We sell robot kits under our own label through hobby and school-supply dealers. We need a six-legged walking robot kit, driven by hobby servos, that the buyer builds and programs at home.

1. Volume is 1,000 kits a year, made in small batches. Dealers want to reorder any single part as a spare.
2. The kit is complete with controller, battery and switch. It goes together with hand tools and simple bench aids, with no soldering and no liquid glue.
3. Ready to walk, it weighs no more than 400 g. It carries another 100 g on top, held by small screws or straps.
4. With the legs straight out sideways, it spans no more than 350 mm.
5. It walks at 40 mm/s or more. Every foot on the ground must travel straight back, without scrubbing sideways.
6. With the payload aboard, it steps over an 8 mm cable.
7. Each leg swings through at least 75° seen from above, for turning and posing.
8. It walks for 15 minutes on a charge. The battery comes off for charging on an ordinary hobby charger.
9. One switch cuts power to the legs at once. The robot may then sink, but must not come to rest on its wiring.
10. The owner can change any servo without taking the other legs apart. Servos and battery are common patterns that dealers already stock.
11. Gaits are loaded from a computer through a USB-C socket.
12. Use is indoors and dry, on tables and floors.

---

**What one foot has to carry**

The robot walks on three feet at a time: two corner feet on one side and the middle foot on the other. That lone middle foot takes up to 45% of the weight. At an estimated 349 g plus 100 g of payload, this is 0.449 × 9.81 × 0.45 = 2.0 N. I rate the leg for 2.1 N.

**Three joints in each leg**

Two joints a leg would save six servos, but the feet must run straight. A corner leg points out at 45°. Over a 30 mm stride a front leg's reach from the swing axis must change from about 47 to 72 mm while the body stays level. Swing and lift alone can't do that, so each leg gets swing, lift and knee: 18 servos.

Standard servos of about 40 g each would weigh 720 g. The SG90 micro servo weighs 9 g, so 18 weigh 162 g. It stalls at 0.18 N m, and I allow half of that, 0.09 N m, as lasting torque.

**Torque at each axis**

In the walking stance each foot stands plumb under its lift axis, which keeps the levers short.

- Knee: the middle foot works at up to 18 mm from the knee axis, so 2.1 × 0.018 = 0.038 N m. A corner foot drawn fully in has a 23 mm lever. Even with the full 2.1 N it would need only 0.048 N m.
- Lift: the largest lever is 13 mm, on a corner leg, for 0.027 N m.
- Swing: if a foot drags with a friction coefficient of 0.5 at 64 mm, it needs 2.1 × 0.5 × 0.064 = 0.067 N m.

All are below 0.09 N m. The servo's own 261:1 gearing, plain output bush and potentiometer serve each axis. The horn has 20 teeth and can sit half a tooth, 9°, off centre. Keeping 9° for trim at each end leaves 162° of the 180° travel.

**Joints held on one side**

Every link hangs on a servo horn, with no pivot opposite. A second deck with lower pivots would relieve the swing joints, but changing one swing servo would then mean parting the decks and freeing every leg. With one deck, a leg lifts off once its tie is cut, its lift and knee plugs are pulled and one centre screw is out.

The price is that the swing spline and the hip plate's neck carry the whole bending moment, 2.1 × 58.6 = 123 N mm with the foot under the lift axis. At 64 mm the spline's 4.4 mm root bears 134 / 8.0 = 17 MPa, against acetal's yield near 65 MPa; wear of the bush is to be tested.

**Fitting the leg around its servos**

The lift servo lies on its side between two hip plates, clamped by two M3 screws on a diagonal. Its nose seats against the outer screw, which fixes the lift axis 58.6 mm from the swing axis. The screws are 22 mm long: 18.2 mm for plates and servo, 2.4 mm for the nut and 1.4 mm over. They should not be longer, because the knee servo's tab swings past their tips.

The knee servo sits in the shin, so the thigh is a plain plate with a horn at each end. Its axes are 40 mm apart. The knee servo's tab sweeps a radius of 22.3 mm, and at 36 mm it would strike the outer clamp nut.

The shin reaches 47 mm from the knee. With 40 mm, a front foot could not reach the outer end of its stride at the 79 mm lift-axis height.

Straight out, the leg measures 58.6 + 40 + 47 = 145.6 mm. With the swing axes 12.2 mm off centre, the span is 316 mm.

**A body with a waist**

The body plate is 135 × 70 × 3 mm, with leg rows 64 mm apart. The middle legs' lower hip plates pass at the level of the body plate. Along a straight 70 mm edge they would touch at about 34° each way, 68° in all. Narrowing the plate to 55 mm between the rows gives 45° back and 40° forward.

**Flat plates cut from sheet**

A kit needs 25 structural plates of five shapes. Moulding would need five tools, and every change of outline would need tool work. Laser cutting suits small batches and single spares. It asks for flat shapes in one thickness, so I use 3 mm acrylic, with a thicker sheet to come for the upper hip plates, and put all offsets into the servos, horns and spacers. The servo tabs' pilot holes are drilled afterwards, and four holes in the body are countersunk.

Aluminium of equal weight would be 1.3 mm thick and give the 2 mm tapping screws, with their 0.9 mm pitch, barely one and a half threads. Polycarbonate is tougher, but a laser browns and chars its edges.

**The weak neck**

Acrylic breaks near 70 MPa but crazes in time above about 10 MPa. A neck no wider than the horn's 7 mm hub would measure 5.85 mm at the swing axis, and its 2.2 mm hole would leave 3.65 mm. The section modulus would be 3.65 × 3² / 6 = 5.5 mm³, so 123 N mm would give 22 MPa, and 24 MPa with the foot at the front of its stride. That would make the plate a wearing part. The neck is therefore 12 mm wide: 2.1 × 64 / (9.8 × 3² / 6) = 9 MPa, for about half a gram more a plate. But the edge of the hole bears about twice that, 18 MPa, so it must be expected to craze. Before release the upper hip plate must become thicker, with screws to suit: at 5 mm the edge would bear about 7 MPa.

The neck turns 9.8 mm above the body plate. Its back corners sweep a radius of 6.7 mm, and the swing axis opposite is 24.4 mm away. A corner leg swung right across passes the neck opposite, which then points sideways, with about 7 mm to spare.

**Power and controller under the deck**

Four AA cells at about 25 g each would replace a 31 g pack and take the robot to 418 g. I choose a two-cell lithium pack, 7.4 V and 0.45 Ah. That is 3.3 Wh, against 11 W × 0.25 h = 2.75 Wh for the walk.

Two 5.1 V, 8 A converters feed nine servos each, which draw 9 × 0.65 = 5.85 A if all stall.

The FR4 controller board hangs on 30 mm nylon spacers. The swing servos leave only 11.6 mm above it, so the battery lies between the middle and rear rows. Pad, pack and balance plug stack to 24.8 mm; 25 mm spacers would leave almost nothing. Once the balance plug has a socket of its own they would clear the pack, but leave only 11.6 − 5 = 6.6 mm under the swing servos for the circuit.

The servos have no brake. Below the board, 12 mm posts with 4 mm rubber feet take the body when power goes. Their soles are 24.7 mm above the floor in the walking stance.

**Leads that move with the legs**

Each leg's lift and knee leads share a spiral wrap, bowed to allow the swing. One tie per leg holds the wrap and most of the spare lead, so no pull reaches a plug. All 18 plugs enter from the board's sides. The battery's socket faces outward on an ear of the board. The USB-C socket opens at the board's rear edge, beside the switch.

**Building and servicing**

The swing servos and spacers go into the body first, then the controller, with the swing leads laid out of the bay. Every servo is centred on a tester. The legs are built separately, pressed onto their splines at the nearest tooth and screwed down. Wrapping, tying and plugging in come last.

A lift or knee servo comes out after cutting one tie. For a middle or rear swing servo, the controller must be lowered first, which also means cutting the rear legs' ties.

**Check against the brief**

1. Volume and spares: met for plates and bought parts, with no shaped tooling for the plates; open for the controller until its circuit is finished.
2. Hand tools: met, with a servo tester as the bench aid. Complete: missed. The controller's circuit is only specified; its processor and converters are still to be laid out on the board. It must be supplied with these, its headers, both sockets and switch already soldered on.
3. Mass: 349 g by estimate against 400 g, and about 14 g more with 5 mm upper hip plates; to be weighed with the finished circuit. Payload of 100 g: missed until those plates are in, as the hip necks would craze in time; centred, it puts 2.0 N on the worst foot. Eight open 3 mm holes and two slots hold it.
4. Span: met, 316 mm.
5. Speed: two 30 mm strides in 1.2 s give 50 mm/s; to be tested. Straight foot travel: the joints allow it; to be tested with the gait software and the servos' play.
6. 8 mm cable: to be tested. Feet lift 20 mm, and play and flexing hips may take about 10 mm of it.
7. Swing: met, 85° on middle legs and 162° on corner legs once their neighbours are turned clear.
8. Running time: 15 minutes by estimate, to be tested. Removable battery: met; its XT30 and balance plugs suit an ordinary 2S balance charger.
9. Switch: to be tested with the finished circuit; a toggle behind the body turns off the transistor that feeds both servo rails. Resting clear of wiring: to be tested, as the lowest wrap is only about 1 mm above the feet's soles.
10. Servo changes: met; the other legs stay assembled. Common patterns: met for the SG90, missed for the battery. Its voltage and plugs are common, but its protection board and thermistor are not usual in hobby packs. The protection must move to the controller, with a socket for the balance plug and a thermistor against the pack, so that an ordinary pack is safe too; that circuit, and room for it on the board, are still to be worked out.
11. USB-C: missed; the socket has its place on the board, but the circuit behind it is still to be laid out, and the program that takes in the gaits is still to be written and tested.
12. Indoor use: met for dry rooms; nothing is sealed. The grip of the bare acrylic feet on smooth tables is to be tested.

Two more hazards stay open. About 16 N on one middle foot, less if a crack starts at the hole, or a hand pressing hard on the body, can break a hip and leave sharp edges; a 5.85 mm neck would break at 6 N. A 5 mm plate would itself bear 16 × 5² / 3² = 44 N, but the swing spline may yield from about 65 × 8.0 / 64 = 8 N; whether the hip withstands a hand must be worked out before release. In the walking stance the knee servo may give way before the plate, from 0.18 / 0.018 = 10 N, but not with the legs almost straight down, where a hard press can still break a hip. The cut-off after a one-second stall depends on controller software that is still to be written, and a stalled servo heats with 0.65 × 5.1 = 3.3 W and can burn fingers. One fuse for a whole leg would have to pass 3 × 0.65 = 1.95 A and would let a single stalled servo draw on. So I give each servo its own resettable fuse that trips below 0.65 A; tests must show that it holds while walking.

The model that follows doesn't have the thicker upper hip plates, the controller's circuit, its battery protection or the balance plug's socket yet. Still to be checked are the thicker neck's crazing under a lasting load, the hip's strength under a pressing hand, the fuses on a stalled servo and the battery protection with a dealer's ordinary pack. All four hold up the release, as do the unfinished controller circuit and its software.

design.py (build123d, millimetres) builds the pieces and their assembly, and ends with product, the parts list, where each made piece names the folder of its shop programs. Its other words: bodies: what moves as one, the first standing still; joins: how the copies of a body hold; joints: a tree, each at 0 in the pose drawn; cables: drawn only; order: each copy with the way it comes from, and how far; show: about six seconds of the product at work; yearly: how many are made in a year; spec: the ratings, loads, sizes and flows of such a product; drives: what moves each axis; tools: tool points with their payload; balances: it walks, flies, swims or balances. Part 1 of 2:

FILE: design.py
"""Six-legged walker kit: plates of black acrylic on 18 micro servos. The front is -y."""

from dataclasses import dataclass
from itertools import accumulate, cycle, groupby, pairwise
from math import acos, asin, atan2, cos, degrees, hypot, pi, prod, radians, sin, sqrt, tan

from build123d import *


# Sheet and holes
SHEET = 3
CORNER = 1
INNER_CORNER = 0.5
WINDOW_PLAY = 0.25
SMALL_CLEAR = 2.2
SMALL_PILOT = 1.6
M3 = 3
M3_CLEAR = 3.4
M3_SINK = 6.3

# SG90 micro servo: z is its shaft, its base lies at z = 0 and its long end points to +x
CASE_L, CASE_W, CASE_H = 22.7, 12.2, 22.7
CASE_NOSE = 5.9
CASE_MID = CASE_L / 2 - CASE_NOSE
CASE_CORNER = 0.6
BASE_SEAM = 4.2
SEAM, CASE_EDGE = 0.3, 0.2
TAB_SPAN, TAB_W, TAB_T, TAB_Z = 32.3, 11.8, 2.5, 15.9
TAB_TOP = TAB_Z + TAB_T
TAB_PITCH, TAB_SLIT = 27.8, 1.1
TAB_HOLES = [(CASE_MID - TAB_PITCH / 2, 0), (CASE_MID + TAB_PITCH / 2, 0)]
BOSS_D, PIN_BOSS_D, BOSS_TOP = 11.3, 5.6, 26.7
PIN_X, BOSS_BLEND = 6, 1
PANEL_X, PANEL_L, PANEL_W, PANEL_DEPTH, DIMPLE_D = 12.5, 6.4, 9.4, 0.15, 1.6
BUSH_RING_D = 7.4
SPLINE_D, SPLINE_ROOT, SPLINE_TEETH, SPLINE_TOP = 4.8, 4.4, 20, 29.7
SPLINE_PLAY = 0.04
SHAFT_BORE_DEPTH = 6.5
LEAD_Z, CORE_D, LEAD_NOTCH = 3, 1.2, 0.4
WINDOW_L, WINDOW_W = CASE_L + 2 * WINDOW_PLAY, CASE_W + 2 * WINDOW_PLAY

CASE_WALL, CASE_GAP = 0.9, 0.05
CASE_SCREW_D, CASE_SCREW_INSET = 1.8, 1.4
DECK_Z = TAB_Z - CASE_WALL
MOTOR_X, MOTOR_D, MOTOR_FLATS, MOTOR_L = 11.6, 10, 8, 11.5
POT_L, POT_W, POT_H = 9.6, 9, 5
DRIVER_L, DRIVER_W, DRIVER_T = 19, 8, 0.8
CHIP_L, CHIP_W, CHIP_T = 5, 4, 1.5
PIN_D, STEM_D = 1.2, 1.4
MESHES = [  # module, pinion's teeth, wheel's teeth, the pinion's and the wheel's axis, the wheel's underside and top
    (0.2, 9, 47, MOTOR_X, PIN_X, 16.2, 17.4),
    (0.25, 10, 38, PIN_X, 0, 17.7, 19),
    (0.3, 8, 32, 0, PIN_X, 19.3, 21.4),
    (0.4, 7, 23, PIN_X, 0, 22, 25.4),
]
RATIO = round(prod(wheel / pinion for _, pinion, wheel, *_ in MESHES))

# Single-arm horn, sold with the servo
HUB_D, HORN_H, HORN_TOP = 7, 4.2, 31.2
HORN_Z = HORN_TOP - HORN_H
ARM_T, ARM_ROOT, ARM_TIP = 1.5, 5.4, 4
HORN_HOLES = [4.5 + 2 * k for k in range(6)]
HORN_HOLE_D = 1.3
HUB_RECESS_D, HUB_RECESS, HUB_LEAD_IN = 4.7, 0.7, 0.3

# Body plate
BODY_L, BODY_W, WAIST_W = 135, 70, 55
ROW_PITCH, HIP_X = 64, 12.2
WAIST_FROM, WAIST_TO = 18.5, 46.5
SLOT_L, SLOT_W, SLOT_Y = 25, 10, 37.5
DECK_X, DECK_NEAR, DECK_FAR = 14, 14.5, 39
CORNER_HOLE_X, CORNER_HOLE_Y = 23.5, 54.5
SPARE_D = 3
SPACER_PLACES = [(x, y) for y in (-DECK_FAR, DECK_FAR) for x in (-DECK_X, DECK_X)]  # countersunk for the controller

# Hip: x runs outward from the swing axis
HIP_W, HIP_NECK_W, HIP_NOSE_W = 16, 12, 12
HIP_NOSE, HIP_NECK = 3, 14
CLAMP_X, CLAMP_L, CLAMP_W, CLAMP_EDGE = 51, 30, 9, 3.3
HIP_ARM_HOLE = HORN_HOLES[4]
HIP_REACH = CLAMP_X + CLAMP_L / 2 - M3 / 2 - CASE_NOSE  # the lift servo's nose seats on the outer clamp screw
LIFT_BASE = 9.8  # the lift servo's tabs lie just ahead of the clamp screws

# Thigh: x runs from the lift axis to the knee
THIGH = 40
THIGH_W, THIGH_WAIST_W = 9, 6
THIGH_END, THIGH_PAD, THIGH_BLEND = 4.5, 9.5, 3
THIGH_ARM_HOLE = HORN_HOLES[1]

# Shin: x runs from the knee to the foot
SHIN = 47
SHIN_W, SPIKE_W = 17, 3.5
SHIN_HEAD, SHIN_HEAD_R = 25.5, 5
SHIN_SHOULDER, SPIKE_FROM = 9, 24

# Screws; the tapping screws take all the thread that sheet and horn give
TAB_SCREW_L, ARM_SCREW_L = 7, 6
CENTRE_SCREW_L, CLAMP_SCREW_L, FOOT_SCREW_L, DECK_SCREW_L = 10, 22, 6, 10
SMALL_D, SMALL_HEAD_D, SMALL_HEAD_H, SMALL_POINT, SMALL_PITCH = 2, 3.8, 1.6, 1.6, 0.9
FLANGE_D, FLANGE_T = 5.5, 0.5
M3_HEAD_D, M3_HEAD_H, M3_POINT, M3_PITCH = 5.6, 2.4, 0.4, 0.5
NUT_AF, NUT_H = 5.5, 2.4

# Controller under the body: its parts and battery face up into the bay between the two, and all its plugs go in from the sides
# x and y as on the body plate
SPACER_L, SPACER_BORE = 30, 10
BOARD_W, BOARD_FRONT, BOARD_REAR, BOARD_T, BOARD_CORNER, BOARD_HOLE = WAIST_W, -43.5, 72, 1.6, 3, 3.2
PIN_PITCH, PIN_W, PIN_L, PIN_TAIL, PIN_HOLE = 2.54, 0.64, 6, 3, 1
CHANNELS = 9
HEADER_X, HEADER_Y, HEADER_T = 21, -23, 2.5
PLUG_L, PLUG_W, PLUG_T = 14, 7.8, 2.5
PLUG_KEY, PLUG_CAVITY, PLUG_GRIP = 0.5, 1.6, 0.04

# Four posts hold the controller to its spacers; the unpowered body sinks onto their feet, clear of the leads
POST_L, POST_STUD, POST_BORE = 12, 6, 6
FOOT_D, FOOT_TIP_D, FOOT_H, FOOT_RECESS_D, FOOT_RECESS = 10, 8.5, 4, 6, 2.7

# Battery socket, an XT30PW-M that faces outward on an ear of the board: x runs from its pins to its mouth
INLET_X, INLET_Y = 19.6, 43
INLET_PITCH, INLET_PIN, INLET_HOLE = 5, 1.6, 1.9
INLET_L, INLET_W, INLET_BACK, INLET_MOUTH, INLET_WALL, INLET_DEPTH = 10.2, 5.2, 4.1, 13.1, 0.6, 6
LUG_X, LUG_PITCH, LUG_W, LUG_T = 10, 11, 0.6, 0.5
EAR_X, EAR_W = 32, 16
POWER_PLUG_H, POWER_WIRE_D = 6.4, 1.8

# Power switch, a right-angle miniature toggle whose lever stands out behind the body: y runs from its terminals to the lever
SWITCH_Y = 56.8
SWITCH_W, SWITCH_L, SWITCH_H, SWITCH_FACE = 12.7, 8.9, 6.9, 12.7
TERMINAL_PITCH, TERMINAL_W, TERMINAL_T, TERMINAL_HOLE, BRACKET_PITCH = 4.7, 1.3, 0.8, 1.8, 5.08
TERMINALS = [(k * TERMINAL_PITCH, 0) for k in (-1, 0, 1)]
BRACKET_PINS = [(k * BRACKET_PITCH / 2, SWITCH_FACE) for k in (-1, 1)]
BUSH_D, BUSH_L, LEVER_ROOT_D, LEVER_TIP_D, LEVER_L, LEVER_THROW = 6.1, 7.1, 2.3, 3, 10.4, 12.5

# USB-C socket beside the switch: y runs to its mouth, which is flush with the board's rear edge
USB_X = -18
USB_W, USB_H, USB_L, USB_WALL, USB_DEPTH, USB_TONGUE_W, USB_TONGUE_T = 8.94, 3.16, 7.3, 0.3, 6.2, 6.7, 0.7
USB_TAB_L, USB_TAB_T, USB_SLOT_L, USB_SLOT_W = 1.1, 0.3, 1.7, 0.6
USB_TABS = [(x, y) for y in (-6.4, -2.2) for x in (-4.4, 4.4)]

# Battery, with its protection board at the leads' end
PACK_L, PACK_W, PACK_H, PACK_Y, PACK_EDGE = 50, 20, 17, 25.5, 2
PAD_T = 3
STRAP_W, STRAP_T, STRAP_SLOT = 10, 1, 1.6
STRAP_SLOT_YS = [PACK_Y + way * (PACK_W + STRAP_T) / 2 for way in (-1, 1)]
BALANCE_L, BALANCE_W, BALANCE_T, BALANCE_RIB, BALANCE_PITCH = 7.5, 8.3, 4.1, 0.7, 2.5
BALANCE_X, BALANCE_Y = -7, 20.5

# One tie holds each leg's wrap and, beside it, the hank of its spare leads: for a front leg to the front spacer,
# for a middle leg to a mount under its swing axis, and for a rear leg to the rear post, round which that hank is wound
WRAP_D, HANK_W, HANK_H = 5.5, 3 * CORE_D, 6 * CORE_D
TIE_W, TIE_T, TIE_SPAN, TIE_CORNER, TIE_HEAD, TIE_SLANT = 2.5, 1, 11.6, 2, 4, 45
FRONT_TIE_Z = 14  # over the board
MOUNT_Y, MOUNT_W, MOUNT_BASE, MOUNT_H, MOUNT_BRIDGE, MOUNT_SLOT = 6, 12.5, 1, 3.2, 6, 3.2

STANCE = 79
BODY_TOP = STANCE + CASE_W / 2 - (HORN_TOP - TAB_TOP - SHEET)
DOWN = (Align.CENTER, Align.CENTER, Align.MAX)
UP = (Align.CENTER, Align.CENTER, Align.MIN)
FLIP = Rot(180, 0, 0)
MOUTH = Plane.YZ.offset(INLET_MOUTH).shift_origin((INLET_MOUTH, 0, INLET_W / 2))


# Acrylic plates

def body_pilots():
    return [(side * (HIP_X + x), row * ROW_PITCH) for row in (-1, 0, 1) for side in (-1, 1) for x, _ in TAB_HOLES]


def shin_pilots():
    return [(-x, y) for x, y in TAB_HOLES]


def make_body_plate():
    with BuildPart() as plate:
        with BuildSketch() as outline:
            Rectangle(BODY_W, BODY_L)
            with GridLocations(BODY_W, WAIST_FROM + WAIST_TO, 2, 2):
                Rectangle(BODY_W - WAIST_W, WAIST_TO - WAIST_FROM, mode=Mode.SUBTRACT)
            fillet(outline.vertices(), CORNER)
            with GridLocations(2 * (HIP_X + CASE_MID), ROW_PITCH, 2, 3):
                RectangleRounded(WINDOW_L, WINDOW_W, INNER_CORNER, mode=Mode.SUBTRACT)
            ends = outline.vertices().group_by(Axis.Y)
            fillet((ends[0] + ends[-1]).filter_by(lambda v: abs(v.X) < BODY_W / 2 - 2 * CORNER), CORNER)
            with GridLocations(0, 2 * SLOT_Y, 1, 2):
                RectangleRounded(SLOT_W, SLOT_L, INNER_CORNER, mode=Mode.SUBTRACT)
        extrude(amount=SHEET)
        with GridLocations(2 * CORNER_HOLE_X, 2 * CORNER_HOLE_Y, 2, 2):
            Hole(SPARE_D / 2)
        with GridLocations(2 * DECK_X, 2 * DECK_NEAR, 2, 2):
            Hole(SPARE_D / 2)
        with Locations([(x, y, SHEET) for x, y in SPACER_PLACES]):
            CounterSinkHole(M3_CLEAR / 2, M3_SINK / 2, counter_sink_angle=90)
        with Locations(body_pilots()):
            Hole(SMALL_PILOT / 2)
    return plate.part


def make_upper_hip_plate():
    shoulder, end = CLAMP_X - CLAMP_L / 2 - CLAMP_EDGE, CLAMP_X + CLAMP_L / 2 + CLAMP_EDGE
    half = [(-HIP_NOSE, HIP_NOSE_W / 2), (HIP_NECK, HIP_NECK_W / 2), (shoulder, HIP_W / 2), (end, HIP_W / 2)]
    with BuildPart() as plate:
        with BuildSketch() as outline:
            Polygon(*[(x, -y) for x, y in half], *reversed(half), align=None)
            stations = outline.vertices().group_by(Axis.X)
            fillet(stations[1] + stations[2], HIP_W)
            stations = outline.vertices().group_by(Axis.X)
            fillet(stations[0] + stations[-1], CORNER)
        extrude(amount=SHEET)
        with Locations((0, 0), (HIP_ARM_HOLE, 0)):
            Hole(SMALL_CLEAR / 2)
        with Locations((CLAMP_X, 0)), GridLocations(CLAMP_L, CLAMP_W, 2, 2):
            Hole(M3_CLEAR / 2)
    return plate.part


def make_lower_hip_plate():
    with BuildPart() as plate:
        with BuildSketch():
            RectangleRounded(CLAMP_L + 2 * CLAMP_EDGE, HIP_W, CORNER)
        extrude(amount=SHEET)
        with GridLocations(CLAMP_L, CLAMP_W, 2, 2):
            Hole(M3_CLEAR / 2)
    return plate.part


def make_thigh():
    with BuildPart() as plate:
        with BuildSketch() as outline:
            with Locations((THIGH / 2, 0)):
                RectangleRounded(THIGH + 2 * THIGH_END, THIGH_W, INNER_CORNER)
            with BuildLine():
                waist = THIGH_PAD + THIGH_BLEND
                flank = Line((waist, THIGH_WAIST_W / 2), (THIGH - waist, THIGH_WAIST_W / 2))
                TangentArc(flank @ 0, (THIGH_PAD, THIGH_W / 2), tangent=(-1, 0))
                TangentArc(flank @ 1, (THIGH - THIGH_PAD, THIGH_W / 2), tangent=(1, 0))
                Line((THIGH_PAD, THIGH_W / 2), (THIGH - THIGH_PAD, THIGH_W / 2))
            scoop = make_face(mode=Mode.SUBTRACT)
            mirror(scoop, Plane.XZ, mode=Mode.SUBTRACT)
        extrude(amount=SHEET)
        with Locations((0, 0), (THIGH_ARM_HOLE, 0), (THIGH - THIGH_ARM_HOLE, 0), (THIGH, 0)):
            Hole(SMALL_CLEAR / 2)
    return plate.part


def make_shin():
    with BuildPart() as plate:
        with BuildSketch() as outline:
            with BuildLine():
                head = Polyline((-SHIN_HEAD, 0), (-SHIN_HEAD, SHIN_W / 2), (SHIN_SHOULDER, SHIN_W / 2))
                spike = Polyline((SHIN, 0), (SHIN, SPIKE_W / 2), (SPIKE_FROM, SPIKE_W / 2))
                TangentArc(spike @ 1, head @ 1, tangent=(-1, 0))
                mirror(about=Plane.XZ)
            make_face()
            fillet(outline.vertices().group_by(Axis.X)[0], SHIN_HEAD_R)
            fillet(outline.vertices().group_by(Axis.X)[-1], CORNER)
            fillet(outline.vertices().filter_by_position(Axis.X, SHIN_SHOULDER - CORNER, SHIN_SHOULDER + CORNER), SHEET)
            with Locations((-CASE_MID, 0)):
                RectangleRounded(WINDOW_L, WINDOW_W, INNER_CORNER, mode=Mode.SUBTRACT)
        extrude(amount=SHEET)
        with Locations(shin_pilots()):
            Hole(SMALL_PILOT / 2)
    return plate.part


# Controller board

def header_pins():
    """Channel by channel from the front: three pins across."""
    return [((pole - 1) * PIN_PITCH, (channel - CHANNELS // 2) * PIN_PITCH) for channel in range(CHANNELS) for pole in range(3)]


def make_controller_board():
    with BuildPart() as board:
        with BuildSketch() as outline:
            with Locations((0, (BOARD_FRONT + BOARD_REAR) / 2)):
                RectangleRounded(BOARD_W, BOARD_REAR - BOARD_FRONT, BOARD_CORNER)
            with Locations((EAR_X / 2, INLET_Y)):
                Rectangle(EAR_X, EAR_W)
            fillet(outline.vertices().filter_by_position(Axis.Y, INLET_Y - EAR_W, INLET_Y + EAR_W), CORNER)
            with Locations([(0, y) for y in STRAP_SLOT_YS]):
                SlotCenterToCenter(STRAP_W, STRAP_SLOT, mode=Mode.SUBTRACT)
            with Locations((USB_X, BOARD_REAR)), Locations(USB_TABS):
                SlotOverall(USB_SLOT_L, USB_SLOT_W, rotation=90, mode=Mode.SUBTRACT)
        extrude(amount=BOARD_T)
        with Locations(SPACER_PLACES):
            Hole(BOARD_HOLE / 2)
        with Locations((-HEADER_X, HEADER_Y), (HEADER_X, HEADER_Y)), Locations(header_pins()):
            Hole(PIN_HOLE / 2)
        with Locations((INLET_X, INLET_Y)), GridLocations(0, INLET_PITCH, 1, 2):
            Hole(INLET_HOLE / 2)
        with Locations((INLET_X + LUG_X, INLET_Y)), GridLocations(0, LUG_PITCH, 1, 2):
            Hole(PIN_HOLE / 2)
        with Locations((0, SWITCH_Y)), Locations(TERMINALS + BRACKET_PINS):
            Hole(TERMINAL_HOLE / 2)
    return board.part


# Bought parts

def spline_section(play=0.0):
    """The 20-tooth spline of the SG90."""
    with BuildSketch(mode=Mode.PRIVATE) as section:
        flanks = [Vector((SPLINE_ROOT if k % 2 else SPLINE_D) / 2 + play, 0).rotate(Axis.Z, k * 180 / SPLINE_TEETH) for k in range(2 * SPLINE_TEETH)]
        Polygon(*flanks, align=None)
    return section.sketch


def make_servo_case():
    with BuildPart() as case:
        with BuildSketch():
            with Locations((CASE_MID, 0)):
                RectangleRounded(CASE_L, CASE_W, CASE_CORNER)
        extrude(amount=CASE_H)
        chamfer(case.edges().group_by(Axis.Z)[0] + case.edges().group_by(Axis.Z)[-1], CASE_EDGE)
        with BuildSketch(Plane.XY.offset(BASE_SEAM), Plane.XY.offset(TAB_Z - SEAM)):
            with Locations((CASE_MID, 0)):
                Rectangle(CASE_L, CASE_W)
                RectangleRounded(CASE_L - SEAM, CASE_W - SEAM, CASE_CORNER, mode=Mode.SUBTRACT)
        extrude(amount=SEAM, mode=Mode.SUBTRACT)
        with BuildSketch(Plane.XY.offset(TAB_Z)):
            with Locations((CASE_MID, 0)):
                RectangleRounded(TAB_SPAN, TAB_W, CASE_CORNER)
                with GridLocations(TAB_SPAN, 0, 2, 1):
                    Rectangle(TAB_SPAN - TAB_PITCH, TAB_SLIT, mode=Mode.SUBTRACT)
            with Locations(TAB_HOLES):
                Circle(SMALL_CLEAR / 2, mode=Mode.SUBTRACT)
        extrude(amount=TAB_T)
        with BuildSketch(Plane.XY.offset(CASE_H)) as boss:
            Circle(BOSS_D / 2)
            SlotCenterPoint((PIN_X / 2, 0), (PIN_X, 0), PIN_BOSS_D)
            fillet(boss.vertices().filter_by_position(Axis.X, PIN_X / 2, BOSS_D / 2), BOSS_BLEND)
        extrude(amount=BOSS_TOP - CASE_H)
        chamfer(case.edges().group_by(Axis.Z)[-1], CASE_EDGE)
        with Locations((0, 0, BOSS_TOP)):
            Hole(BUSH_RING_D / 2, PANEL_DEPTH)
        with Locations((PANEL_X, 0, CASE_H)):
            Box(PANEL_L, PANEL_W, PANEL_DEPTH, align=DOWN, mode=Mode.SUBTRACT)
            Hole(DIMPLE_D / 2, 2 * PANEL_DEPTH)
        with Locations((-CASE_NOSE, 0, LEAD_Z)):
            Box(2 * LEAD_NOTCH, 3 * CORE_D + LEAD_NOTCH, CORE_D + LEAD_NOTCH, mode=Mode.SUBTRACT)

        # Motor room, gear room and the output's bush
        with BuildSketch(mode=Mode.PRIVATE) as room:
            with Locations((CASE_MID, 0)):
                Rectangle(CASE_L - 2 * CASE_WALL, CASE_W - 2 * CASE_WALL)
            chamfer(room.vertices(), 2 * CASE_SCREW_INSET - CASE_WALL / 2)
        for floor, ceiling in ((CASE_WALL, DECK_Z), (TAB_Z, CASE_H - CASE_WALL)):
            extrude(room.sketch.moved(Pos(0, 0, floor)), amount=ceiling - floor, mode=Mode.SUBTRACT)
        with BuildSketch(Plane.XY.offset(CASE_H - CASE_WALL)):
            Circle(BOSS_D / 2 - CASE_WALL)
            SlotCenterPoint((PIN_X / 2, 0), (PIN_X, 0), PIN_BOSS_D - 2 * CASE_WALL)
        extrude(amount=BOSS_TOP - CASE_H, mode=Mode.SUBTRACT)
        with Locations((0, 0, BOSS_TOP)):
            Hole(SPLINE_D / 2 + CASE_GAP, 2 * CASE_WALL)

        # Motor, potentiometer and driver board
        with BuildSketch(Plane.XY.offset(DECK_Z)):
            with Locations((MOTOR_X, 0)):
                Circle(MOTOR_D / 2)
                Rectangle(MOTOR_FLATS, MOTOR_D, mode=Mode.INTERSECT)
        extrude(amount=-MOTOR_L)
        with Locations((0, 0, DECK_Z)):
            Box(POT_L, POT_W, POT_H, align=DOWN)
        with Locations((CASE_MID, 0, DECK_Z - MOTOR_L)):
            Box(DRIVER_L, DRIVER_W, DRIVER_T, align=DOWN)
        with Locations((0, 0, DECK_Z - MOTOR_L)):
            Box(CHIP_L, CHIP_W, CHIP_T, align=UP)

        # Gear pin, motor pinion and three compound wheels
        with Locations((PIN_X, 0, TAB_Z)):
            Cylinder(PIN_D / 2, BOSS_TOP - CASE_WALL - TAB_Z, align=UP)
        foot = TAB_Z
        for module, pinion, wheel, pinion_x, wheel_x, underside, top in MESHES:
            with Locations((pinion_x, 0, foot)):
                Cylinder(module * pinion / 2 + CASE_GAP, top - foot, align=UP)
            if top < CASE_H:
                with Locations((wheel_x, 0, underside)):
                    Cylinder(module * wheel / 2, top - underside, align=UP)
            foot = top
        with Locations((0, 0, DECK_Z - POT_H)):
            Cylinder(STEM_D / 2 + CASE_GAP, CASE_H - DECK_Z + POT_H, align=UP, mode=Mode.SUBTRACT)

        # Heads of the four case screws
        with BuildSketch():
            with Locations((CASE_MID, 0)), GridLocations(CASE_L - 2 * CASE_SCREW_INSET, CASE_W - 2 * CASE_SCREW_INSET, 2, 2):
                Circle(CASE_SCREW_D / 2)
        extrude(amount=SEAM, mode=Mode.SUBTRACT)
    return case.part


def make_servo_output():
    with BuildPart() as output:
        module, _, wheel, _, _, underside, top = MESHES[-1]
        with Locations((0, 0, underside)):
            Cylinder(STEM_D / 2, underside - DECK_Z + POT_H, align=DOWN)  # turns the potentiometer
            Cylinder(module * wheel / 2 - 2 * CASE_GAP, top - underside, align=UP)
            Cylinder(SPLINE_D / 2, HORN_Z - underside, align=UP)
        with BuildSketch(Plane.XY.offset(HORN_Z)):
            add(spline_section())
        extrude(amount=SPLINE_TOP - HORN_Z)
        with Locations((0, 0, SPLINE_TOP)):
            Hole(SMALL_PILOT / 2, SHAFT_BORE_DEPTH)
    return output.part


def make_horn():
    with BuildPart() as horn:
        Cylinder(HUB_D / 2, HORN_H, align=UP)
        with BuildSketch(Plane.XY.offset(HORN_H)):
            tip = HORN_HOLES[-1]
            Polygon((0, -ARM_ROOT / 2), (tip, -ARM_TIP / 2), (tip, ARM_TIP / 2), (0, ARM_ROOT / 2), align=None)
            with Locations((tip, 0)):
                Circle(ARM_TIP / 2)
        extrude(amount=-ARM_T)
        with BuildSketch():
            add(spline_section(SPLINE_PLAY))
        extrude(amount=SPLINE_TOP - HORN_Z, mode=Mode.SUBTRACT)
        Cone(SPLINE_D / 2 + HUB_LEAD_IN, SPLINE_ROOT / 2 - HUB_LEAD_IN, (SPLINE_D - SPLINE_ROOT) / 2 + 2 * HUB_LEAD_IN, align=UP, mode=Mode.SUBTRACT)
        with Locations((0, 0, HORN_H)):
            CounterBoreHole(SMALL_CLEAR / 2, HUB_RECESS_D / 2, HUB_RECESS)
        with Locations([(x, 0) for x in HORN_HOLES]):
            Hole(HORN_HOLE_D / 2)
    return horn.part


def cross_recess(head_d):
    with BuildSketch(mode=Mode.PRIVATE) as recess:
        with PolarLocations(0, 2, angular_range=180):
            Rectangle(0.55 * head_d, 0.13 * head_d)
    return recess.sketch


def pan_screw(d, length, head_d, head_h, point, flange=False):
    """A cross-recessed pan head on z = 0, with its shank toward -z."""
    with BuildPart() as screw:
        Cylinder(head_d / 2, head_h, align=UP)
        fillet(screw.edges().group_by(Axis.Z)[-1], 0.55 * head_h)
        if flange:
            Cylinder(FLANGE_D / 2, FLANGE_T, align=UP)
        Cylinder(d / 2, length - point, align=DOWN)
        with Locations((0, 0, point - length)):
            Cone(max(d / 2 - point / 2, 0.2), d / 2, point, align=DOWN)
        with BuildSketch(Plane.XY.offset(head_h)):
            add(cross_recess(head_d))
        extrude(amount=-0.6 * head_h, mode=Mode.SUBTRACT)
    return screw.part


def make_tab_screw():
    return pan_screw(SMALL_D, TAB_SCREW_L, SMALL_HEAD_D, SMALL_HEAD_H, SMALL_POINT)


def make_arm_screw():
    return pan_screw(SMALL_D, ARM_SCREW_L, SMALL_HEAD_D, SMALL_HEAD_H, SMALL_POINT)


def make_hub_screw():
    return pan_screw(SMALL_D, CENTRE_SCREW_L, SMALL_HEAD_D, SMALL_HEAD_H, SMALL_POINT)


def make_flanged_screw():
    return pan_screw(SMALL_D, CENTRE_SCREW_L, SMALL_HEAD_D, SMALL_HEAD_H, SMALL_POINT, flange=True)


def make_clamp_screw():
    return pan_screw(M3, CLAMP_SCREW_L, M3_HEAD_D, M3_HEAD_H, M3_POINT)


def make_foot_screw():
    return pan_screw(M3, FOOT_SCREW_L, M3_HEAD_D, M3_HEAD_H, M3_POINT)


def make_deck_screw():
    """ISO 7046: its countersunk head ends flush with z = 0."""
    with BuildPart() as screw:
        Cone(M3 / 2, M3_SINK / 2, (M3_SINK - M3) / 2, align=DOWN)
        Cylinder(M3_HEAD_D / 2, DECK_SCREW_L, align=DOWN, mode=Mode.INTERSECT)
        Cylinder(M3 / 2, DECK_SCREW_L, align=DOWN)
        chamfer(screw.edges().group_by(Axis.Z)[0], M3_POINT)
        extrude(cross_recess(M3_HEAD_D), amount=-M3_HEAD_H / 2, mode=Mode.SUBTRACT)
    return screw.part


def make_clamp_nut():
    with BuildPart() as nut:
        with BuildSketch():
            RegularPolygon(NUT_AF / 2, 6, major_radius=False)
        extrude(amount=NUT_H)
        Hole(M3 / 2)
    return nut.part


def make_spacer():
    """It hangs from z = 0, and is tapped at both ends."""
    with BuildPart() as spacer:
        with BuildSketch():
            RegularPolygon(NUT_AF / 2, 6, major_radius=False, rotation=90)
        extrude(amount=-SPACER_L)
        with Locations((0, 0, -SPACER_L), (0, 0, -SPACER_BORE)):
            Cylinder(M3 / 2, SPACER_BORE, align=UP, mode=Mode.SUBTRACT)
    return spacer.part


def make_foot_post():
    """It hangs from z = 0 by its stud, and is tapped at its lower end."""
    with BuildPart() as post:
        with BuildSketch():
            RegularPolygon(NUT_AF / 2, 6, major_radius=False, rotation=90)
        extrude(amount=-POST_L)
        Cylinder(M3 / 2, POST_STUD, align=UP)
        chamfer(post.edges().group_by(Axis.Z)[-1], M3_POINT)
        with Locations((0, 0, -POST_L)):
            Cylinder(M3 / 2, POST_BORE, align=UP, mode=Mode.SUBTRACT)
    return post.part


def make_servo_header():
    """Three rows at right angles: its face is flush with the board's edge, and the outermost tail makes the lowest pin."""
    face = BOARD_W / 2 - HEADER_X
    with BuildPart() as header:
        with Locations((face - HEADER_T / 2, 0)):
            Box(HEADER_T, CHANNELS * PIN_PITCH, 3 * PIN_PITCH, align=UP)
        for x, y in header_pins():
            height = 1.5 * PIN_PITCH - x
            with Locations((x, y, -PIN_TAIL)):
                Box(PIN_W, PIN_W, PIN_TAIL + height + PIN_W / 2, align=UP)
            with Locations(((x + face + PIN_L) / 2, y, height)):
                Box(face + PIN_L - x, PIN_W, PIN_W)
    return header.part


def make_servo_plug():
    """JR pattern: three sockets at 2.54 pitch, keyed by two bevelled edges."""
    with BuildPart() as plug:
        Box(PLUG_W, PLUG_T, PLUG_L, align=UP)
        chamfer(plug.edges().filter_by(Axis.Z).group_by(Axis.Y)[0], PLUG_KEY)
        with BuildSketch():
            with GridLocations(PIN_PITCH, 0, 3, 1):
                Rectangle(PIN_W - PLUG_GRIP, PIN_W)
        extrude(amount=PIN_L, mode=Mode.SUBTRACT)
        with BuildSketch(Plane.XY.offset(PIN_L)):
            with GridLocations(PIN_PITCH, 0, 3, 1):
                Rectangle(PLUG_CAVITY, PLUG_CAVITY)
        extrude(amount=PLUG_L - PIN_L, mode=Mode.SUBTRACT)
    return plug.part


def inlet_section(inset):
    """XT30: round at the minus end and square at the plus end, so that it mates one way only."""
    with BuildSketch(mode=Mode.PRIVATE) as section:
        Rectangle(INLET_L - 2 * inset, INLET_W - 2 * inset)
        fillet(section.vertices().group_by(Axis.X)[0], INLET_W / 2 - INLET_WALL - inset)
    return section.sketch


def make_battery_socket():
    with BuildPart() as socket:
        with BuildSketch(MOUTH):
            add(inlet_section(0))
        extrude(amount=INLET_BACK - INLET_MOUTH)
        with BuildSketch(MOUTH):
            add(inlet_section(INLET_WALL))
        extrude(amount=-INLET_DEPTH, mode=Mode.SUBTRACT)
        with BuildSketch(Plane.YZ.offset(-INLET_PIN)):
            with Locations((0, INLET_W / 2)), GridLocations(INLET_PITCH, 0, 2, 1):
                Circle(INLET_HOLE / 2)
        extrude(amount=INLET_BACK + INLET_PIN)
        with Locations((0, 0, INLET_W / 2)), GridLocations(0, INLET_PITCH, 1, 2):
            Cylinder(INLET_PIN / 2, INLET_W / 2 + PIN_TAIL, align=DOWN)
        with Locations((LUG_X, 0, INLET_W / 2)), GridLocations(0, LUG_PITCH, 1, 2):
            Box(LUG_W, LUG_T, INLET_W / 2 + PIN_TAIL, align=DOWN)
            Box(2 * LUG_W, 2 * LUG_T, LUG_T)
    return socket.part


def make_battery_plug():
    with BuildPart() as plug:
        extrude(inlet_section(0), amount=POWER_PLUG_H)
        extrude(inlet_section(INLET_WALL - PLUG_GRIP / 2), amount=-INLET_DEPTH)
    return plug.part


def make_power_switch():
    """Its lever is thrown to +x, which is on."""
    with BuildPart() as switch:
        with Locations((0, SWITCH_FACE - SWITCH_L / 2)):
            Box(SWITCH_W, SWITCH_L, SWITCH_H, align=UP)
        with BuildSketch(Plane.XY.offset(-PIN_TAIL)):
            with Locations(TERMINALS + BRACKET_PINS):
                Rectangle(TERMINAL_W, TERMINAL_T)
        extrude(amount=PIN_TAIL + SWITCH_H / 2)
        with BuildSketch(Plane.XZ):
            with Locations([(x, (SWITCH_H - TERMINAL_T) / 2) for x, _ in TERMINALS]):
                Rectangle(TERMINAL_W, TERMINAL_T)
        extrude(amount=SWITCH_L - SWITCH_FACE)
        with Locations(Pos(0, SWITCH_FACE, SWITCH_H / 2) * Rot(-90, 0, 0)):
            Cylinder(BUSH_D / 2, BUSH_L, align=UP)
        with Locations(Pos(0, SWITCH_FACE + BUSH_L / 2, SWITCH_H / 2) * Rot(-90, LEVER_THROW, 0)):
            Cone(LEVER_ROOT_D / 2, LEVER_TIP_D / 2, BUSH_L / 2 + LEVER_L, align=UP)
        fillet(switch.faces().sort_by(Axis.Y)[-1].edges(), LEVER_ROOT_D / 2)
    return switch.part


def make_usb_socket():
    with BuildPart() as socket:
        with BuildSketch(Plane.XZ):
            with Locations((0, USB_H / 2)):
                SlotOverall(USB_W, USB_H)
        extrude(amount=USB_L)
        with BuildSketch(Plane.XZ):
            with Locations((0, USB_H / 2)):
                SlotOverall(USB_W - 2 * USB_WALL, USB_H - 2 * USB_WALL)
                Rectangle(USB_TONGUE_W, USB_TONGUE_T, mode=Mode.SUBTRACT)
        extrude(amount=USB_DEPTH, mode=Mode.SUBTRACT)
        with Locations((0, 0, USB_H / 2)), Locations(USB_TABS):
            Box(USB_TAB_T, USB_TAB_L, USB_H / 2 + PIN_TAIL, align=DOWN)
    return socket.part


def make_rubber_foot():
    with BuildPart() as foot:
        Cone(FOOT_TIP_D / 2, FOOT_D / 2, FOOT_H, align=DOWN)
        with Locations(Pos(0, 0, -FOOT_H) * FLIP):
            CounterBoreHole(BOARD_HOLE / 2, FOOT_RECESS_D / 2, FOOT_RECESS)
    return foot.part


def tie_loop(start, end, span, corner):
    """A cable tie round a room that runs from start to end along x; its head lies at that end."""
    with BuildPart() as tie:
        with BuildSketch():
            with Locations(((start + end) / 2, 0)):
                RectangleRounded(end - start + 2 * TIE_T, span + 2 * TIE_T, corner + TIE_T)
                RectangleRounded(end - start, span, corner, mode=Mode.SUBTRACT)
        extrude(amount=TIE_W / 2, both=True)
        with Locations((end + TIE_HEAD / 2, 0)):
            Box(TIE_HEAD, TIE_HEAD, TIE_HEAD)
    return tie.part


def make_cable_tie():
    """Round a spacer or post at the origin, and a wrap and a hank beside it at +x; it lies aslant across them."""
    return tie_loop(-NUT_AF / 2, NUT_AF / 2 + WRAP_D + HANK_W, TIE_SPAN, TIE_CORNER)


def make_mount_tie():
    """Round a wrap, a hank and the bridge of a mount."""
    return tie_loop(-(WRAP_D + HANK_W) / 2, (WRAP_D + HANK_W) / 2, HANK_H + TIE_T, TIE_T)


def make_tie_mount():
    """It is stuck on at z = 0, and takes a tie along x or y."""
    with BuildPart() as mount:
        with BuildSketch():
            RectangleRounded(MOUNT_W, MOUNT_W, CORNER)
        extrude(amount=-MOUNT_BASE)
        Box(MOUNT_BRIDGE, MOUNT_BRIDGE, MOUNT_H, align=DOWN)
        with Locations((0, 0, -MOUNT_BASE)), PolarLocations(0, 2, angular_range=180):
            Box(MOUNT_W, MOUNT_SLOT, MOUNT_H - MOUNT_BASE - TIE_T, align=DOWN, mode=Mode.SUBTRACT)
    return mount.part


def make_balance_plug():
    """JST XH, keyed by two ribs; its leads enter at x = 0."""
    with BuildPart() as plug:
        with Locations((BALANCE_L / 2, 0)):
            Box(BALANCE_L, BALANCE_W, BALANCE_T, align=UP)
        with Locations((BALANCE_L / 2, 0, BALANCE_T)), GridLocations(0, 2 * BALANCE_PITCH, 1, 2):
            Box(BALANCE_L, BALANCE_RIB, BALANCE_RIB, align=UP)
        with BuildSketch(Plane.YZ):
            with Locations((0, BALANCE_T / 2)), GridLocations(BALANCE_PITCH, 0, 3, 1):
                Rectangle(PLUG_CAVITY, PLUG_CAVITY)
        extrude(amount=BALANCE_L, mode=Mode.SUBTRACT)
    return plug.part


def make_battery():
    with BuildPart() as pack:
        Box(PACK_L, PACK_W, PACK_H, align=UP)
        fillet(pack.edges().filter_by(Axis.X), PACK_EDGE)
    return pack.part


def make_battery_pad():
    with BuildPart() as pad:
        Box(PACK_L, PACK_W, PAD_T, align=UP)
    return pad.part


def make_battery_strap():
    """Round the pack and its pad, and through the board's two slots."""
    stack = PACK_H + PAD_T + BOARD_T
    with BuildPart() as strap:
        with BuildSketch(Plane.YZ) as band:
            with Locations((0, stack / 2 - BOARD_T)):
                Rectangle(PACK_W + 2 * STRAP_T, stack + 2 * STRAP_T)
                fillet(band.vertices().group_by(Axis.Y)[-1], PACK_EDGE + STRAP_T)
                fillet(band.vertices().group_by(Axis.Y)[0], STRAP_T)
            with BuildSketch(mode=Mode.SUBTRACT) as room:
                with Locations((0, stack / 2 - BOARD_T)):
                    Rectangle(PACK_W, stack)
                fillet(room.vertices().group_by(Axis.Y)[-1], PACK_EDGE)
        extrude(amount=STRAP_W / 2, both=True)
    return strap.part


# Legs

def standing(shin):
    """The thigh's angle that sets a foot on the floor, with its shin at this angle."""
    foot = (SHIN - CORNER) * sin(radians(shin)) + (SPIKE_W / 2 - CORNER) * abs(cos(radians(shin))) + CORNER
    return degrees(asin((STANCE - foot) / THIGH))

@dataclass
class Leg:
    """Swing counts forward from sideways; thigh and shin count down from level."""

    number: int
    name: str
    side: int
    row: int
    swing: float
    thigh: float
    shin: float
    diagonal: int  # 1: the inner clamp screw takes the rear hole

    def __post_init__(self):
        self.swing_seat = Pos(self.side * HIP_X, self.row * ROW_PITCH, BODY_TOP - SHEET - TAB_TOP) * Rot(0, 0, 90 - 90 * self.side)
        self.swing_shaft = self.swing_seat * Rot(0, 0, -self.side * self.swing)
        self.hip_frame = self.swing_shaft * Pos(0, 0, HORN_TOP)
        plane = self.hip_frame * Pos(HIP_REACH, self.side * LIFT_BASE, -CASE_W / 2) * Rot(90 * self.side, 0, 0)
        self.lift_seat = plane * Rot(0, 0, 180)
        self.lift_shaft = plane * Rot(0, 0, -self.side * self.thigh)
        self.knee_shaft = self.lift_shaft * Pos(THIGH, 0, 0) * Rot(0, 0, 180)
        self.knee_seat = self.knee_shaft * Rot(0, 0, -self.side * (self.shin - self.thigh))
        self.shin_frame = self.knee_seat * Rot(0, 0, 180) * Pos(0, 0, TAB_TOP)
        self.clamps = [self.hip_frame * Pos(CLAMP_X + way * CLAMP_L / 2, -way * self.diagonal * self.side * CLAMP_W / 2) for way in (-1, 1)]

    def one(self, piece, block=0):
        """The name of this leg's copy; pieces that every joint has come in blocks of six."""
        return f"{piece}-{6 * block + self.number}"

    def two(self, piece, block=0):
        return [f"{piece}-{12 * block + 2 * self.number - k}" for k in (1, 0)]

    def servo(self, block):
        return [self.one("Servo case", block), self.one("Servo output", block)]

    def channel(self, block):
        """The place of this servo's plug on the header of its side, with z outward."""
        y = HEADER_Y + (3 * self.row - 1 + block) * PIN_PITCH
        return BOARD_FACE * Pos(self.side * BOARD_W / 2, y, 1.5 * PIN_PITCH) * Rot(0, 90 * self.side, 0)

    def anchor(self):
        """The copy that this leg's wrap is tied to."""
        if not self.row:
            return f"Tie mount-{1 if self.side < 0 else 2}"
        return f"{'Spacer' if self.row < 0 else 'Foot post'}-{SPACER_PLACES.index((self.side * DECK_X, self.row * DECK_FAR)) + 1}"

    def tie_seat(self):
        """On the axis of that spacer or post, with x outward, or on the face of that mount's bridge, with x to the front."""
        if not self.row:
            return BOARD_BACK * Pos(self.side * HIP_X, MOUNT_Y, -MOUNT_H) * Rot(0, 0, -90)
        level = BOARD_FACE * Pos(0, 0, FRONT_TIE_Z) if self.row < 0 else BOARD_BACK * Pos(0, 0, -POST_L / 2)
        return level * Pos(self.side * DECK_X, self.row * DECK_FAR) * Rot(0, 0, 90 - 90 * self.side)


SWING, LIFT, KNEE = range(3)
LEGS = [
    Leg(1, "front left", -1, -1, 58, 33, 28, 1),
    Leg(2, "front right", 1, -1, 62, 18, 24, 1),
    Leg(3, "middle left", -1, 0, 10, standing(102), 102, 1),
    Leg(4, "middle right", 1, 0, 10, standing(103), 103, -1),
    Leg(5, "rear left", -1, 1, -25, standing(94), 94, 1),
    Leg(6, "rear right", 1, 1, -27, standing(88), 88, -1),
]
SEATS = [leg.swing_seat for leg in LEGS] + [leg.lift_seat for leg in LEGS] + [leg.knee_seat for leg in LEGS]
SHAFTS = [leg.swing_shaft for leg in LEGS] + [leg.lift_shaft for leg in LEGS] + [leg.knee_shaft for leg in LEGS]
CORNER_LEGS, MIDDLE_LEGS = [leg for leg in LEGS if leg.row], [leg for leg in LEGS if not leg.row]
ABOVE, BELOW = [0, 0, 1], [0, 0, -1]
BOARD_FACE = Pos(0, 0, BODY_TOP - SHEET - SPACER_L)
BOARD_BACK = BOARD_FACE * Pos(0, 0, -BOARD_T)
INLET = BOARD_FACE * Pos(INLET_X, INLET_Y)
POWER_PLUG = INLET * MOUTH.location
PACK = BOARD_FACE * Pos(0, PACK_Y, PAD_T)
BALANCE = BOARD_FACE * Pos(BALANCE_X, BALANCE_Y, PAD_T + PACK_H) * Rot(0, 0, 180)

if __name__ == "__main__":
    upper_hip_plate, lower_hip_plate, thigh, shin = make_upper_hip_plate(), make_lower_hip_plate(), make_thigh(), make_shin()
    servo_case, servo_output, horn = make_servo_case(), make_servo_output(), make_horn()
    tab_screw, arm_screw, hub_screw, flanged_screw = make_tab_screw(), make_arm_screw(), make_hub_screw(), make_flanged_screw()
    clamp_screw, clamp_nut, spacer = make_clamp_screw(), make_clamp_nut(), make_spacer()
    deck_screw, servo_header, servo_plug = make_deck_screw(), make_servo_header(), make_servo_plug()
    foot_post, rubber_foot, foot_screw = make_foot_post(), make_rubber_foot(), make_foot_screw()
    cable_tie, mount_tie, tie_mount = make_cable_tie(), make_mount_tie(), make_tie_mount()
    on_plate = Pos(0, 0, HORN_TOP + SHEET)
    assembly = Compound(children=[
        Pos(0, 0, BODY_TOP - SHEET) * make_body_plate(),  # Body plate-1
        *[leg.hip_frame * upper_hip_plate for leg in LEGS],  # Upper hip plate
        *[leg.hip_frame * Pos(CLAMP_X, 0, -CASE_W - SHEET) * lower_hip_plate for leg in LEGS],  # Lower hip plate
        *[leg.lift_shaft * Pos(0, 0, HORN_TOP) * thigh for leg in LEGS],  # Thigh
        *[leg.shin_frame * shin for leg in LEGS],  # Shin
        *[seat * servo_case for seat in SEATS],  # Servo case
        *[shaft * servo_output for shaft in SHAFTS],  # Servo output
        *[shaft * Pos(0, 0, HORN_Z) * horn for shaft in SHAFTS],  # Horn
        *[seat * Pos(x, y, TAB_Z) * FLIP * tab_screw for seat in SEATS[:6] + SEATS[12:] for x, y in TAB_HOLES],  # Tab screw
        *[shaft * on_plate * Pos(HIP_ARM_HOLE, 0) * arm_screw for shaft in SHAFTS[:6]],  # Arm screw
        *[shaft * on_plate * Pos(THIGH_ARM_HOLE, 0) * arm_screw for shaft in SHAFTS[6:]],  # Arm screw
        *[shaft * on_plate * hub_screw for shaft in SHAFTS[:6]],  # Hub screw
        *[shaft * on_plate * flanged_screw for shaft in SHAFTS[6:]],  # Flanged screw
        *[place * Pos(0, 0, SHEET) * clamp_screw for leg in LEGS for place in leg.clamps],  # Clamp screw
        *[place * Pos(0, 0, -CASE_W - SHEET) * FLIP * clamp_nut for leg in LEGS for place in leg.clamps],  # Clamp nut
        *[Pos(x, y, BODY_TOP - SHEET) * spacer for x, y in SPACER_PLACES],  # Spacer
        *[Pos(x, y, BODY_TOP) * deck_screw for x, y in SPACER_PLACES],  # Deck screw
        BOARD_BACK * make_controller_board(),  # Controller board-1
        *[BOARD_BACK * Pos(x, y) * foot_post for x, y in SPACER_PLACES],  # Foot post
        *[BOARD_BACK * Pos(x, y, -POST_L) * rubber_foot for x, y in SPACER_PLACES],  # Rubber foot
        *[BOARD_BACK * Pos(x, y, FOOT_RECESS - FOOT_H - POST_L) * FLIP * foot_screw for x, y in SPACER_PLACES],  # Foot screw
        *[BOARD_FACE * Pos(side * HEADER_X, HEADER_Y) * Rot(0, 0, 90 - 90 * side) * servo_header for side in (-1, 1)],  # Servo header
        *[leg.channel(block) * servo_plug for block in (SWING, LIFT, KNEE) for leg in LEGS],  # Servo plug
        *[leg.tie_seat() * Rot(leg.side * TIE_SLANT, 0, 0) * cable_tie for leg in CORNER_LEGS],  # Cable tie
        *[leg.tie_seat() * Pos(0, 0, MOUNT_H) * tie_mount for leg in MIDDLE_LEGS],  # Tie mount
        *[leg.tie_seat() * Pos(0, 0, (TIE_T - HANK_H) / 2) * Rot(90, 0, 0) * mount_tie for leg in MIDDLE_LEGS],  # Mount tie
        BOARD_FACE * Pos(0, SWITCH_Y) * make_power_switch(),  # Power switch-1
        BOARD_FACE * Pos(USB_X, BOARD_REAR) * make_usb_socket(),  # USB socket-1
        INLET * make_battery_socket(),  # Battery socket-1
        POWER_PLUG * make_battery_plug(),  # Battery plug-1
        BOARD_FACE * Pos(0, PACK_Y) * make_battery_pad(),  # Battery pad-1
        PACK * make_battery(),  # Battery-1
        BOARD_FACE * Pos(0, PACK_Y) * make_battery_strap(),  # Battery strap-1
        BALANCE * make_balance_plug(),  # Balance plug-1
    ])


# Axes

SERVO_TRAVEL, STALL, SPEED = 180, 0.18, 600
LASTING = STALL / 2  # the servo's maker rates only the stall
TRIM = 180 / SPLINE_TEETH  # a horn sits up to half a tooth off, and the controller trims that out of the servo's travel
SWEEP = SERVO_TRAVEL / 2 - TRIM
SWING_CENTRE, KNEE_CENTRE = {-1: 45, 0: 0, 1: -45}, 30  # the angles at the servos' centres, where the thigh is level
SWING_BACK, SWING_AHEAD = -45, 40  # where a leg comes up to the body plate; the controller keeps the legs off each other
SWING_LIMITS = {row: (centre - SWEEP, centre + SWEEP) if row else (SWING_BACK, SWING_AHEAD) for row, centre in SWING_CENTRE.items()}
PAYLOAD_KG, FOOT_LOAD = 0.1, 2.1  # the lone middle foot of a tripod bears up to 45% of robot and payload


def point(place, x=0.0, y=0.0, z=0.0):
    return list((place * Pos(x, y, z)).position)


def way(place, x=0.0, y=0.0, z=0.0):
    return list(((place * Pos(x, y, z)).position - place.position).normalized())


def leg_bodies(leg):
    on_shaft = lambda block: [leg.one("Servo output", block), leg.one("Horn", block), leg.one("Arm screw", block)]
    return {
        f"{leg.name} hip": [leg.one("Upper hip plate"), leg.one("Lower hip plate"), *on_shaft(SWING), leg.one("Hub screw"),
                            leg.one("Servo case", LIFT), *leg.two("Clamp screw"), *leg.two("Clamp nut")],
        f"{leg.name} thigh": [leg.one("Thigh"), *on_shaft(LIFT), *on_shaft(KNEE), leg.one("Flanged screw", 0), leg.one("Flanged screw", 1)],
        f"{leg.name} shin": [leg.one("Shin"), leg.one("Servo case", KNEE), *leg.two("Tab screw", 1)],
    }


def making_room(leg):
    """A corner leg has its whole swing once its middle neighbour has turned away and the leg opposite points sideways."""
    middle, opposite = (next(other for other in LEGS if (other.side, other.row) == place) for place in ((leg.side, 0), (-leg.side, leg.row)))
    away = SWING_BACK if leg.row < 0 else SWING_AHEAD
    return {f"{middle.name} swing": away - middle.swing, f"{opposite.name} swing": -opposite.swing}


def leg_joints(leg):
    axes = [
        ("swing", "body", "hip", leg.swing_shaft, SWING_LIMITS[leg.row], leg.swing),
        ("lift", f"{leg.name} hip", "thigh", leg.lift_shaft, (-SWEEP, SWEEP), leg.thigh),
        ("knee", f"{leg.name} thigh", "shin", leg.knee_shaft, (KNEE_CENTRE - SWEEP, KNEE_CENTRE + SWEEP), leg.shin - leg.thigh),
    ]
    return [{"name": f"{leg.name} {axis}", "type": "hinge", "on": on, "moves": f"{leg.name} {link}", "at": point(shaft, z=BOSS_TOP),
             "axis": way(shaft, z=-leg.side), "range": [round(limit - drawn, 1) for limit in limits],
             **({"after": making_room(leg)} if leg.row and axis == "swing" else {})}
            for axis, on, link, shaft, limits, drawn in axes]


def leg_drives(leg):
    return [{"joint": f"{leg.name} {axis}", "by": leg.servo(block), "rated": LASTING, "peak": STALL, "speed": SPEED, "brake": False}
            for block, axis in enumerate(("swing", "lift", "knee"))]


# Cables

# Every lead is laid to its whole length. Its way is a row of corners, each rounded as widely as its neighbours allow.
LEAD_L, BEND = 250, 5
CORES = ("brown", "red", "orange")
WRAP_PITCH, WRAP_EDGE, WRAP_STEP = 8, 0.4, 90
THROAT, TIE_LEAD_IN, WRAP_PAST_TIE = 7, 9, 3
# Each wrap from its mouth to its tie, bowed by the slack for the whole swing: outward, y, and depth under the body's top
WRAP_WAYS = {
    "front left": [(52, -108, 14), (51, -99, 19), (55, -74, 27), (25, -76, 28), (20, -60, 26)],
    "front right": [(50, -112, 15), (48, -103, 19), (54, -77, 27), (25, -76, 28), (20, -60, 26)],
    "middle left": [(68, 6, 17), (60, 12, 19), (41, 26, 25), (38, 7, 42)],
    "middle right": [(72, 2, 24), (71, 6, 34), (52, 22, 45), (32, 8, 41)],
    "rear left": [(63, 100, 21), (58, 101, 28), (50, 101, 46), (25, 80, 47)],
    "rear right": [(57, 103, 20), (52, 104, 27), (42, 103, 45), (24, 80, 47)],
}
# The two front swing leads hang in wrapped loops
LOOP_WAYS = {
    "front left": [(3, -76, 14), (4, -80, 20), (15, -84, 21), (10, -96, 23), (-3, -93, 20), (0, -80, 26), (4, -70, 29)],
    "front right": [(3, -73, 17), (4, -72, 30), (12, -82, 29), (21, -76, 34), (20, -66, 33)],
}
# The swing leads from their cases to their wraps
SWING_LEAD_WAYS = {
    -1: [(2.3, -64, 18.4), (2.3, -64, 8.4), (2.3, -74, 8.4)],
    0: [(2.3, 0, 18.4), (2.3, 0, 8.4), (2.3, 10, 8.4), (34, 12, 8.4), (34, 14, 41)],
    1: [(2.3, 64, 18.4), (2.3, 64, 8.4), (2.3, 54, 8.4), (31, 54, 8.4), (32, 58, 41)],
}
# The first bends of the other leads: along the case, downward, and along the shaft
LIFT_BEND = [(-10.5, 0, LEAD_Z), (-10.5, 2, -10.5)]
KNEE_BEND = [(-10, 0, LEAD_Z), (-10, 0, -6)]
# Each knee lead lies in a loop behind its lift servo, which lets the leg be raised: out from the lift axis, and down
KNEE_LOOP, KNEE_LOOP_REACH = [(17, 27), (6, 11)], 30
# The turns that the swing, lift and knee lead take in their hank; a knee lead that takes none has all its spare in its loop
HANK_TURNS, HANK_R = {-1: (2, 2, 1), 0: (2, 1, 0), 1: (2, 1, 0)}, 9
HANK_EXIT = {-1: 1, 0: 2, 1: 0}  # quarter turns more, to face the plugs
# The rear leads run side by side under the board, over the middle wrap
LANE_X, LANE_Y, LANE_DEPTH = 23, 26, 36.7
# The front leads come over their plugs, the middle ones under them, and the rear ones from behind
U_TURN, U_TILT = 12.5, {-1: 180, 0: 0, 1: 55}


def spot(body, place, x=0.0, y=0.0, z=0.0):
    return body, (place * Pos(x, y, z)).position


def under_body(leg, stations):
    return [("body", Vector(leg.side * x, y, BODY_TOP - depth)) for x, y, depth in stations]


def rounded(corners):
    """The ends of the way, and both ends of the arc at each corner: body, place and direction."""
    chords = [b - a for (_, a), (_, b) in pairwise(corners)]
    runs = [chord.normalized() for chord in chords]
    turns = [0, *(tan(radians(a.get_angle(b)) / 2) + 1e-9 for a, b in pairwise(runs)), 0]
    radii = [chord.length / (a + b) for chord, a, b in zip(chords, turns, turns[1:])]
    spots = [(*corners[0], runs[0])]
    for k, (body, at) in enumerate(corners[1:-1]):
        reach = turns[k + 1] * min(radii[k:k + 2])
        spots += [(body, at - runs[k] * reach, runs[k]), (body, at + runs[k + 1] * reach, runs[k + 1])]
    return [*spots, (*corners[-1], runs[-1])]


def length(spots):
    arcs = [((b - a).length, radians(u.get_angle(v)) / 2) for (_, a, u), (_, b, v) in pairwise(spots)]
    return sum(chord * half / sin(half) if half else chord for chord, half in arcs)


def apart(spots):
    """The numbers of the spots that are left when arcs which meet share their end, and the first arc past a joint flexes with it."""
    return [0, *(k for k, ((one, a, _), (other, b, _)) in enumerate(pairwise(spots), 1) if one == other and (b - a).length > SEAM)]


def cable(d, finish, spots):
    return {"d": d, "finish": finish, "through": [[body, list(at), list(along)] for body, at, along in spots]}


def spiral_wrap(corners):
    """The sleeve, and its edge on either side of the stretch that flexes."""
    spots = rounded(corners)
    spots = [spots[k] for k in apart(spots)]
    runs = [cable(WRAP_D, "clear #e0c4cc plastic", spots)]
    for body, still in groupby(spots, key=lambda station: station[0]):
        path = Wire([Edge.make_tangent_arc(a, u, b) if u.get_angle(v) > 1 else Edge.make_line(a, b) for (_, a, u), (_, b, v) in pairwise(still)])
        steps = round(path.length / WRAP_PITCH * 360 / WRAP_STEP)
        centres = [(body, path @ (k / steps), path % (k / steps)) for k in range(steps + 1)]
        outs = turned(centres, carried(centres, centres[0][2].cross(Vector(ABOVE)).normalized()), steps * WRAP_STEP)
        edge = [(body, at + out * WRAP_D / 2, (along * WRAP_PITCH + along.cross(out) * pi * WRAP_D).normalized()) for (_, at, along), out in zip(centres, outs)]
        runs.append(cable(WRAP_EDGE, "white plastic", edge))
    return runs


def carried(spots, across):
    """A direction across the way, taken along it without twist."""
    found = [across]
    for (_, _, a), (_, _, b) in pairwise(spots):
        found.append(found[-1] - (a + b) * b.dot(found[-1]) / (1 + a.dot(b)))
    return found


def turned(spots, across, angle):
    """These directions, twisted evenly about the way up to that angle."""
    gone = [0, *accumulate((b - a).length for (_, a, _), (_, b, _) in pairwise(spots))]
    return [side.rotate(Axis((0, 0, 0), along), angle * far / gone[-1]) for (_, _, along), side, far in zip(spots, across, gone)]


def in_tie(leg, along=0.0, aside=0.0, up=0.0):
    """A place by a leg's tie: along its wrap, toward its hank, and up."""
    seat = leg.tie_seat()
    if leg.row < 0:
        return spot("body", seat, (NUT_AF + WRAP_D) / 2 + aside, leg.side * along, up)
    if leg.row > 0:
        return spot("body", seat, (NUT_AF + WRAP_D) / 2 + HANK_W - aside, -leg.side * along, up)
    return spot("body", seat, aside - HANK_W / 2, -leg.side * along, up - HANK_H / 2)


def hank(leg, block, radius):
    """A flat spiral of this mean radius, four corners a turn, through the tie and beside the wrap; the lift lead's lies under the other two."""
    count = 4 * HANK_TURNS[leg.row][block] + HANK_EXIT[leg.row]
    halves = [radius + CORE_D * (k - count / 2) / 4 for k in range(count)]
    centre = (WRAP_D + CORE_D) / 2 + radius + CORE_D * (count / 8 + 2 * (block == KNEE))
    level = HANK_W / 2 * (-1 if block == LIFT else 1)
    return [in_tie(leg, along * half, centre + aside * half, level) if k else in_tie(leg, half)
            for k, (half, (along, aside)) in enumerate(zip(halves, cycle([(1, -1), (1, 1), (-1, 1), (-1, -1)])))]


def to_plug(leg, block):
    """From the hank, in a U into the back of the plug."""
    plug, turn = leg.channel(block), PLUG_L + U_TURN / 2
    x, y, _ = Vector(leg.side * U_TURN, 0).rotate(Axis.Z, leg.side * U_TILT[leg.row])
    lane = under_body(leg, [(LANE_X + block * (CORE_D + SEAM), LANE_Y, LANE_DEPTH)]) if leg.row > 0 else []
    return [*lane, *(spot("body", plug, *at) for at in ((x, y, turn - U_TURN), (x, y, turn), (0, 0, turn), (0, 0, PLUG_L)))]


def servo_lead(leg, block, seat, head, wound):
    """Three cores side by side from the notch in the case into the plug, with ground on the lowest pin; in the hank they stand on edge."""
    spots = rounded([*head, *wound, *to_plug(leg, block)])
    upright = Vector(ABOVE if leg.row > 0 else BELOW)
    across = [Vector(way(seat, y=1))]
    for last, goal in ((2 * len(head) - 2, upright), (2 * len(head + wound) - 2, upright), (len(spots) - 1, Vector(ABOVE))):
        stretch = spots[len(across) - 1:last + 1]
        if len(stretch) > 1:
            sides = carried(stretch, across[-1])
            across += turned(stretch, sides, degrees(atan2(sides[-1].cross(goal).dot(stretch[-1][2]), sides[-1].dot(goal))))[1:]
    across = [side * CORE_D for side in across]
    spots, across = [*spots, (*spot("body", leg.channel(block), z=PIN_L), spots[-1][2])], [*across[:-1], *2 * [Vector(ABOVE) * PIN_PITCH]]
    return [cable(CORE_D, f"{colour} plastic", [(spots[k][0], spots[k][1] + across[k] * (core - 1), spots[k][2]) for k in apart(spots)])
            for core, colour in enumerate(CORES)]
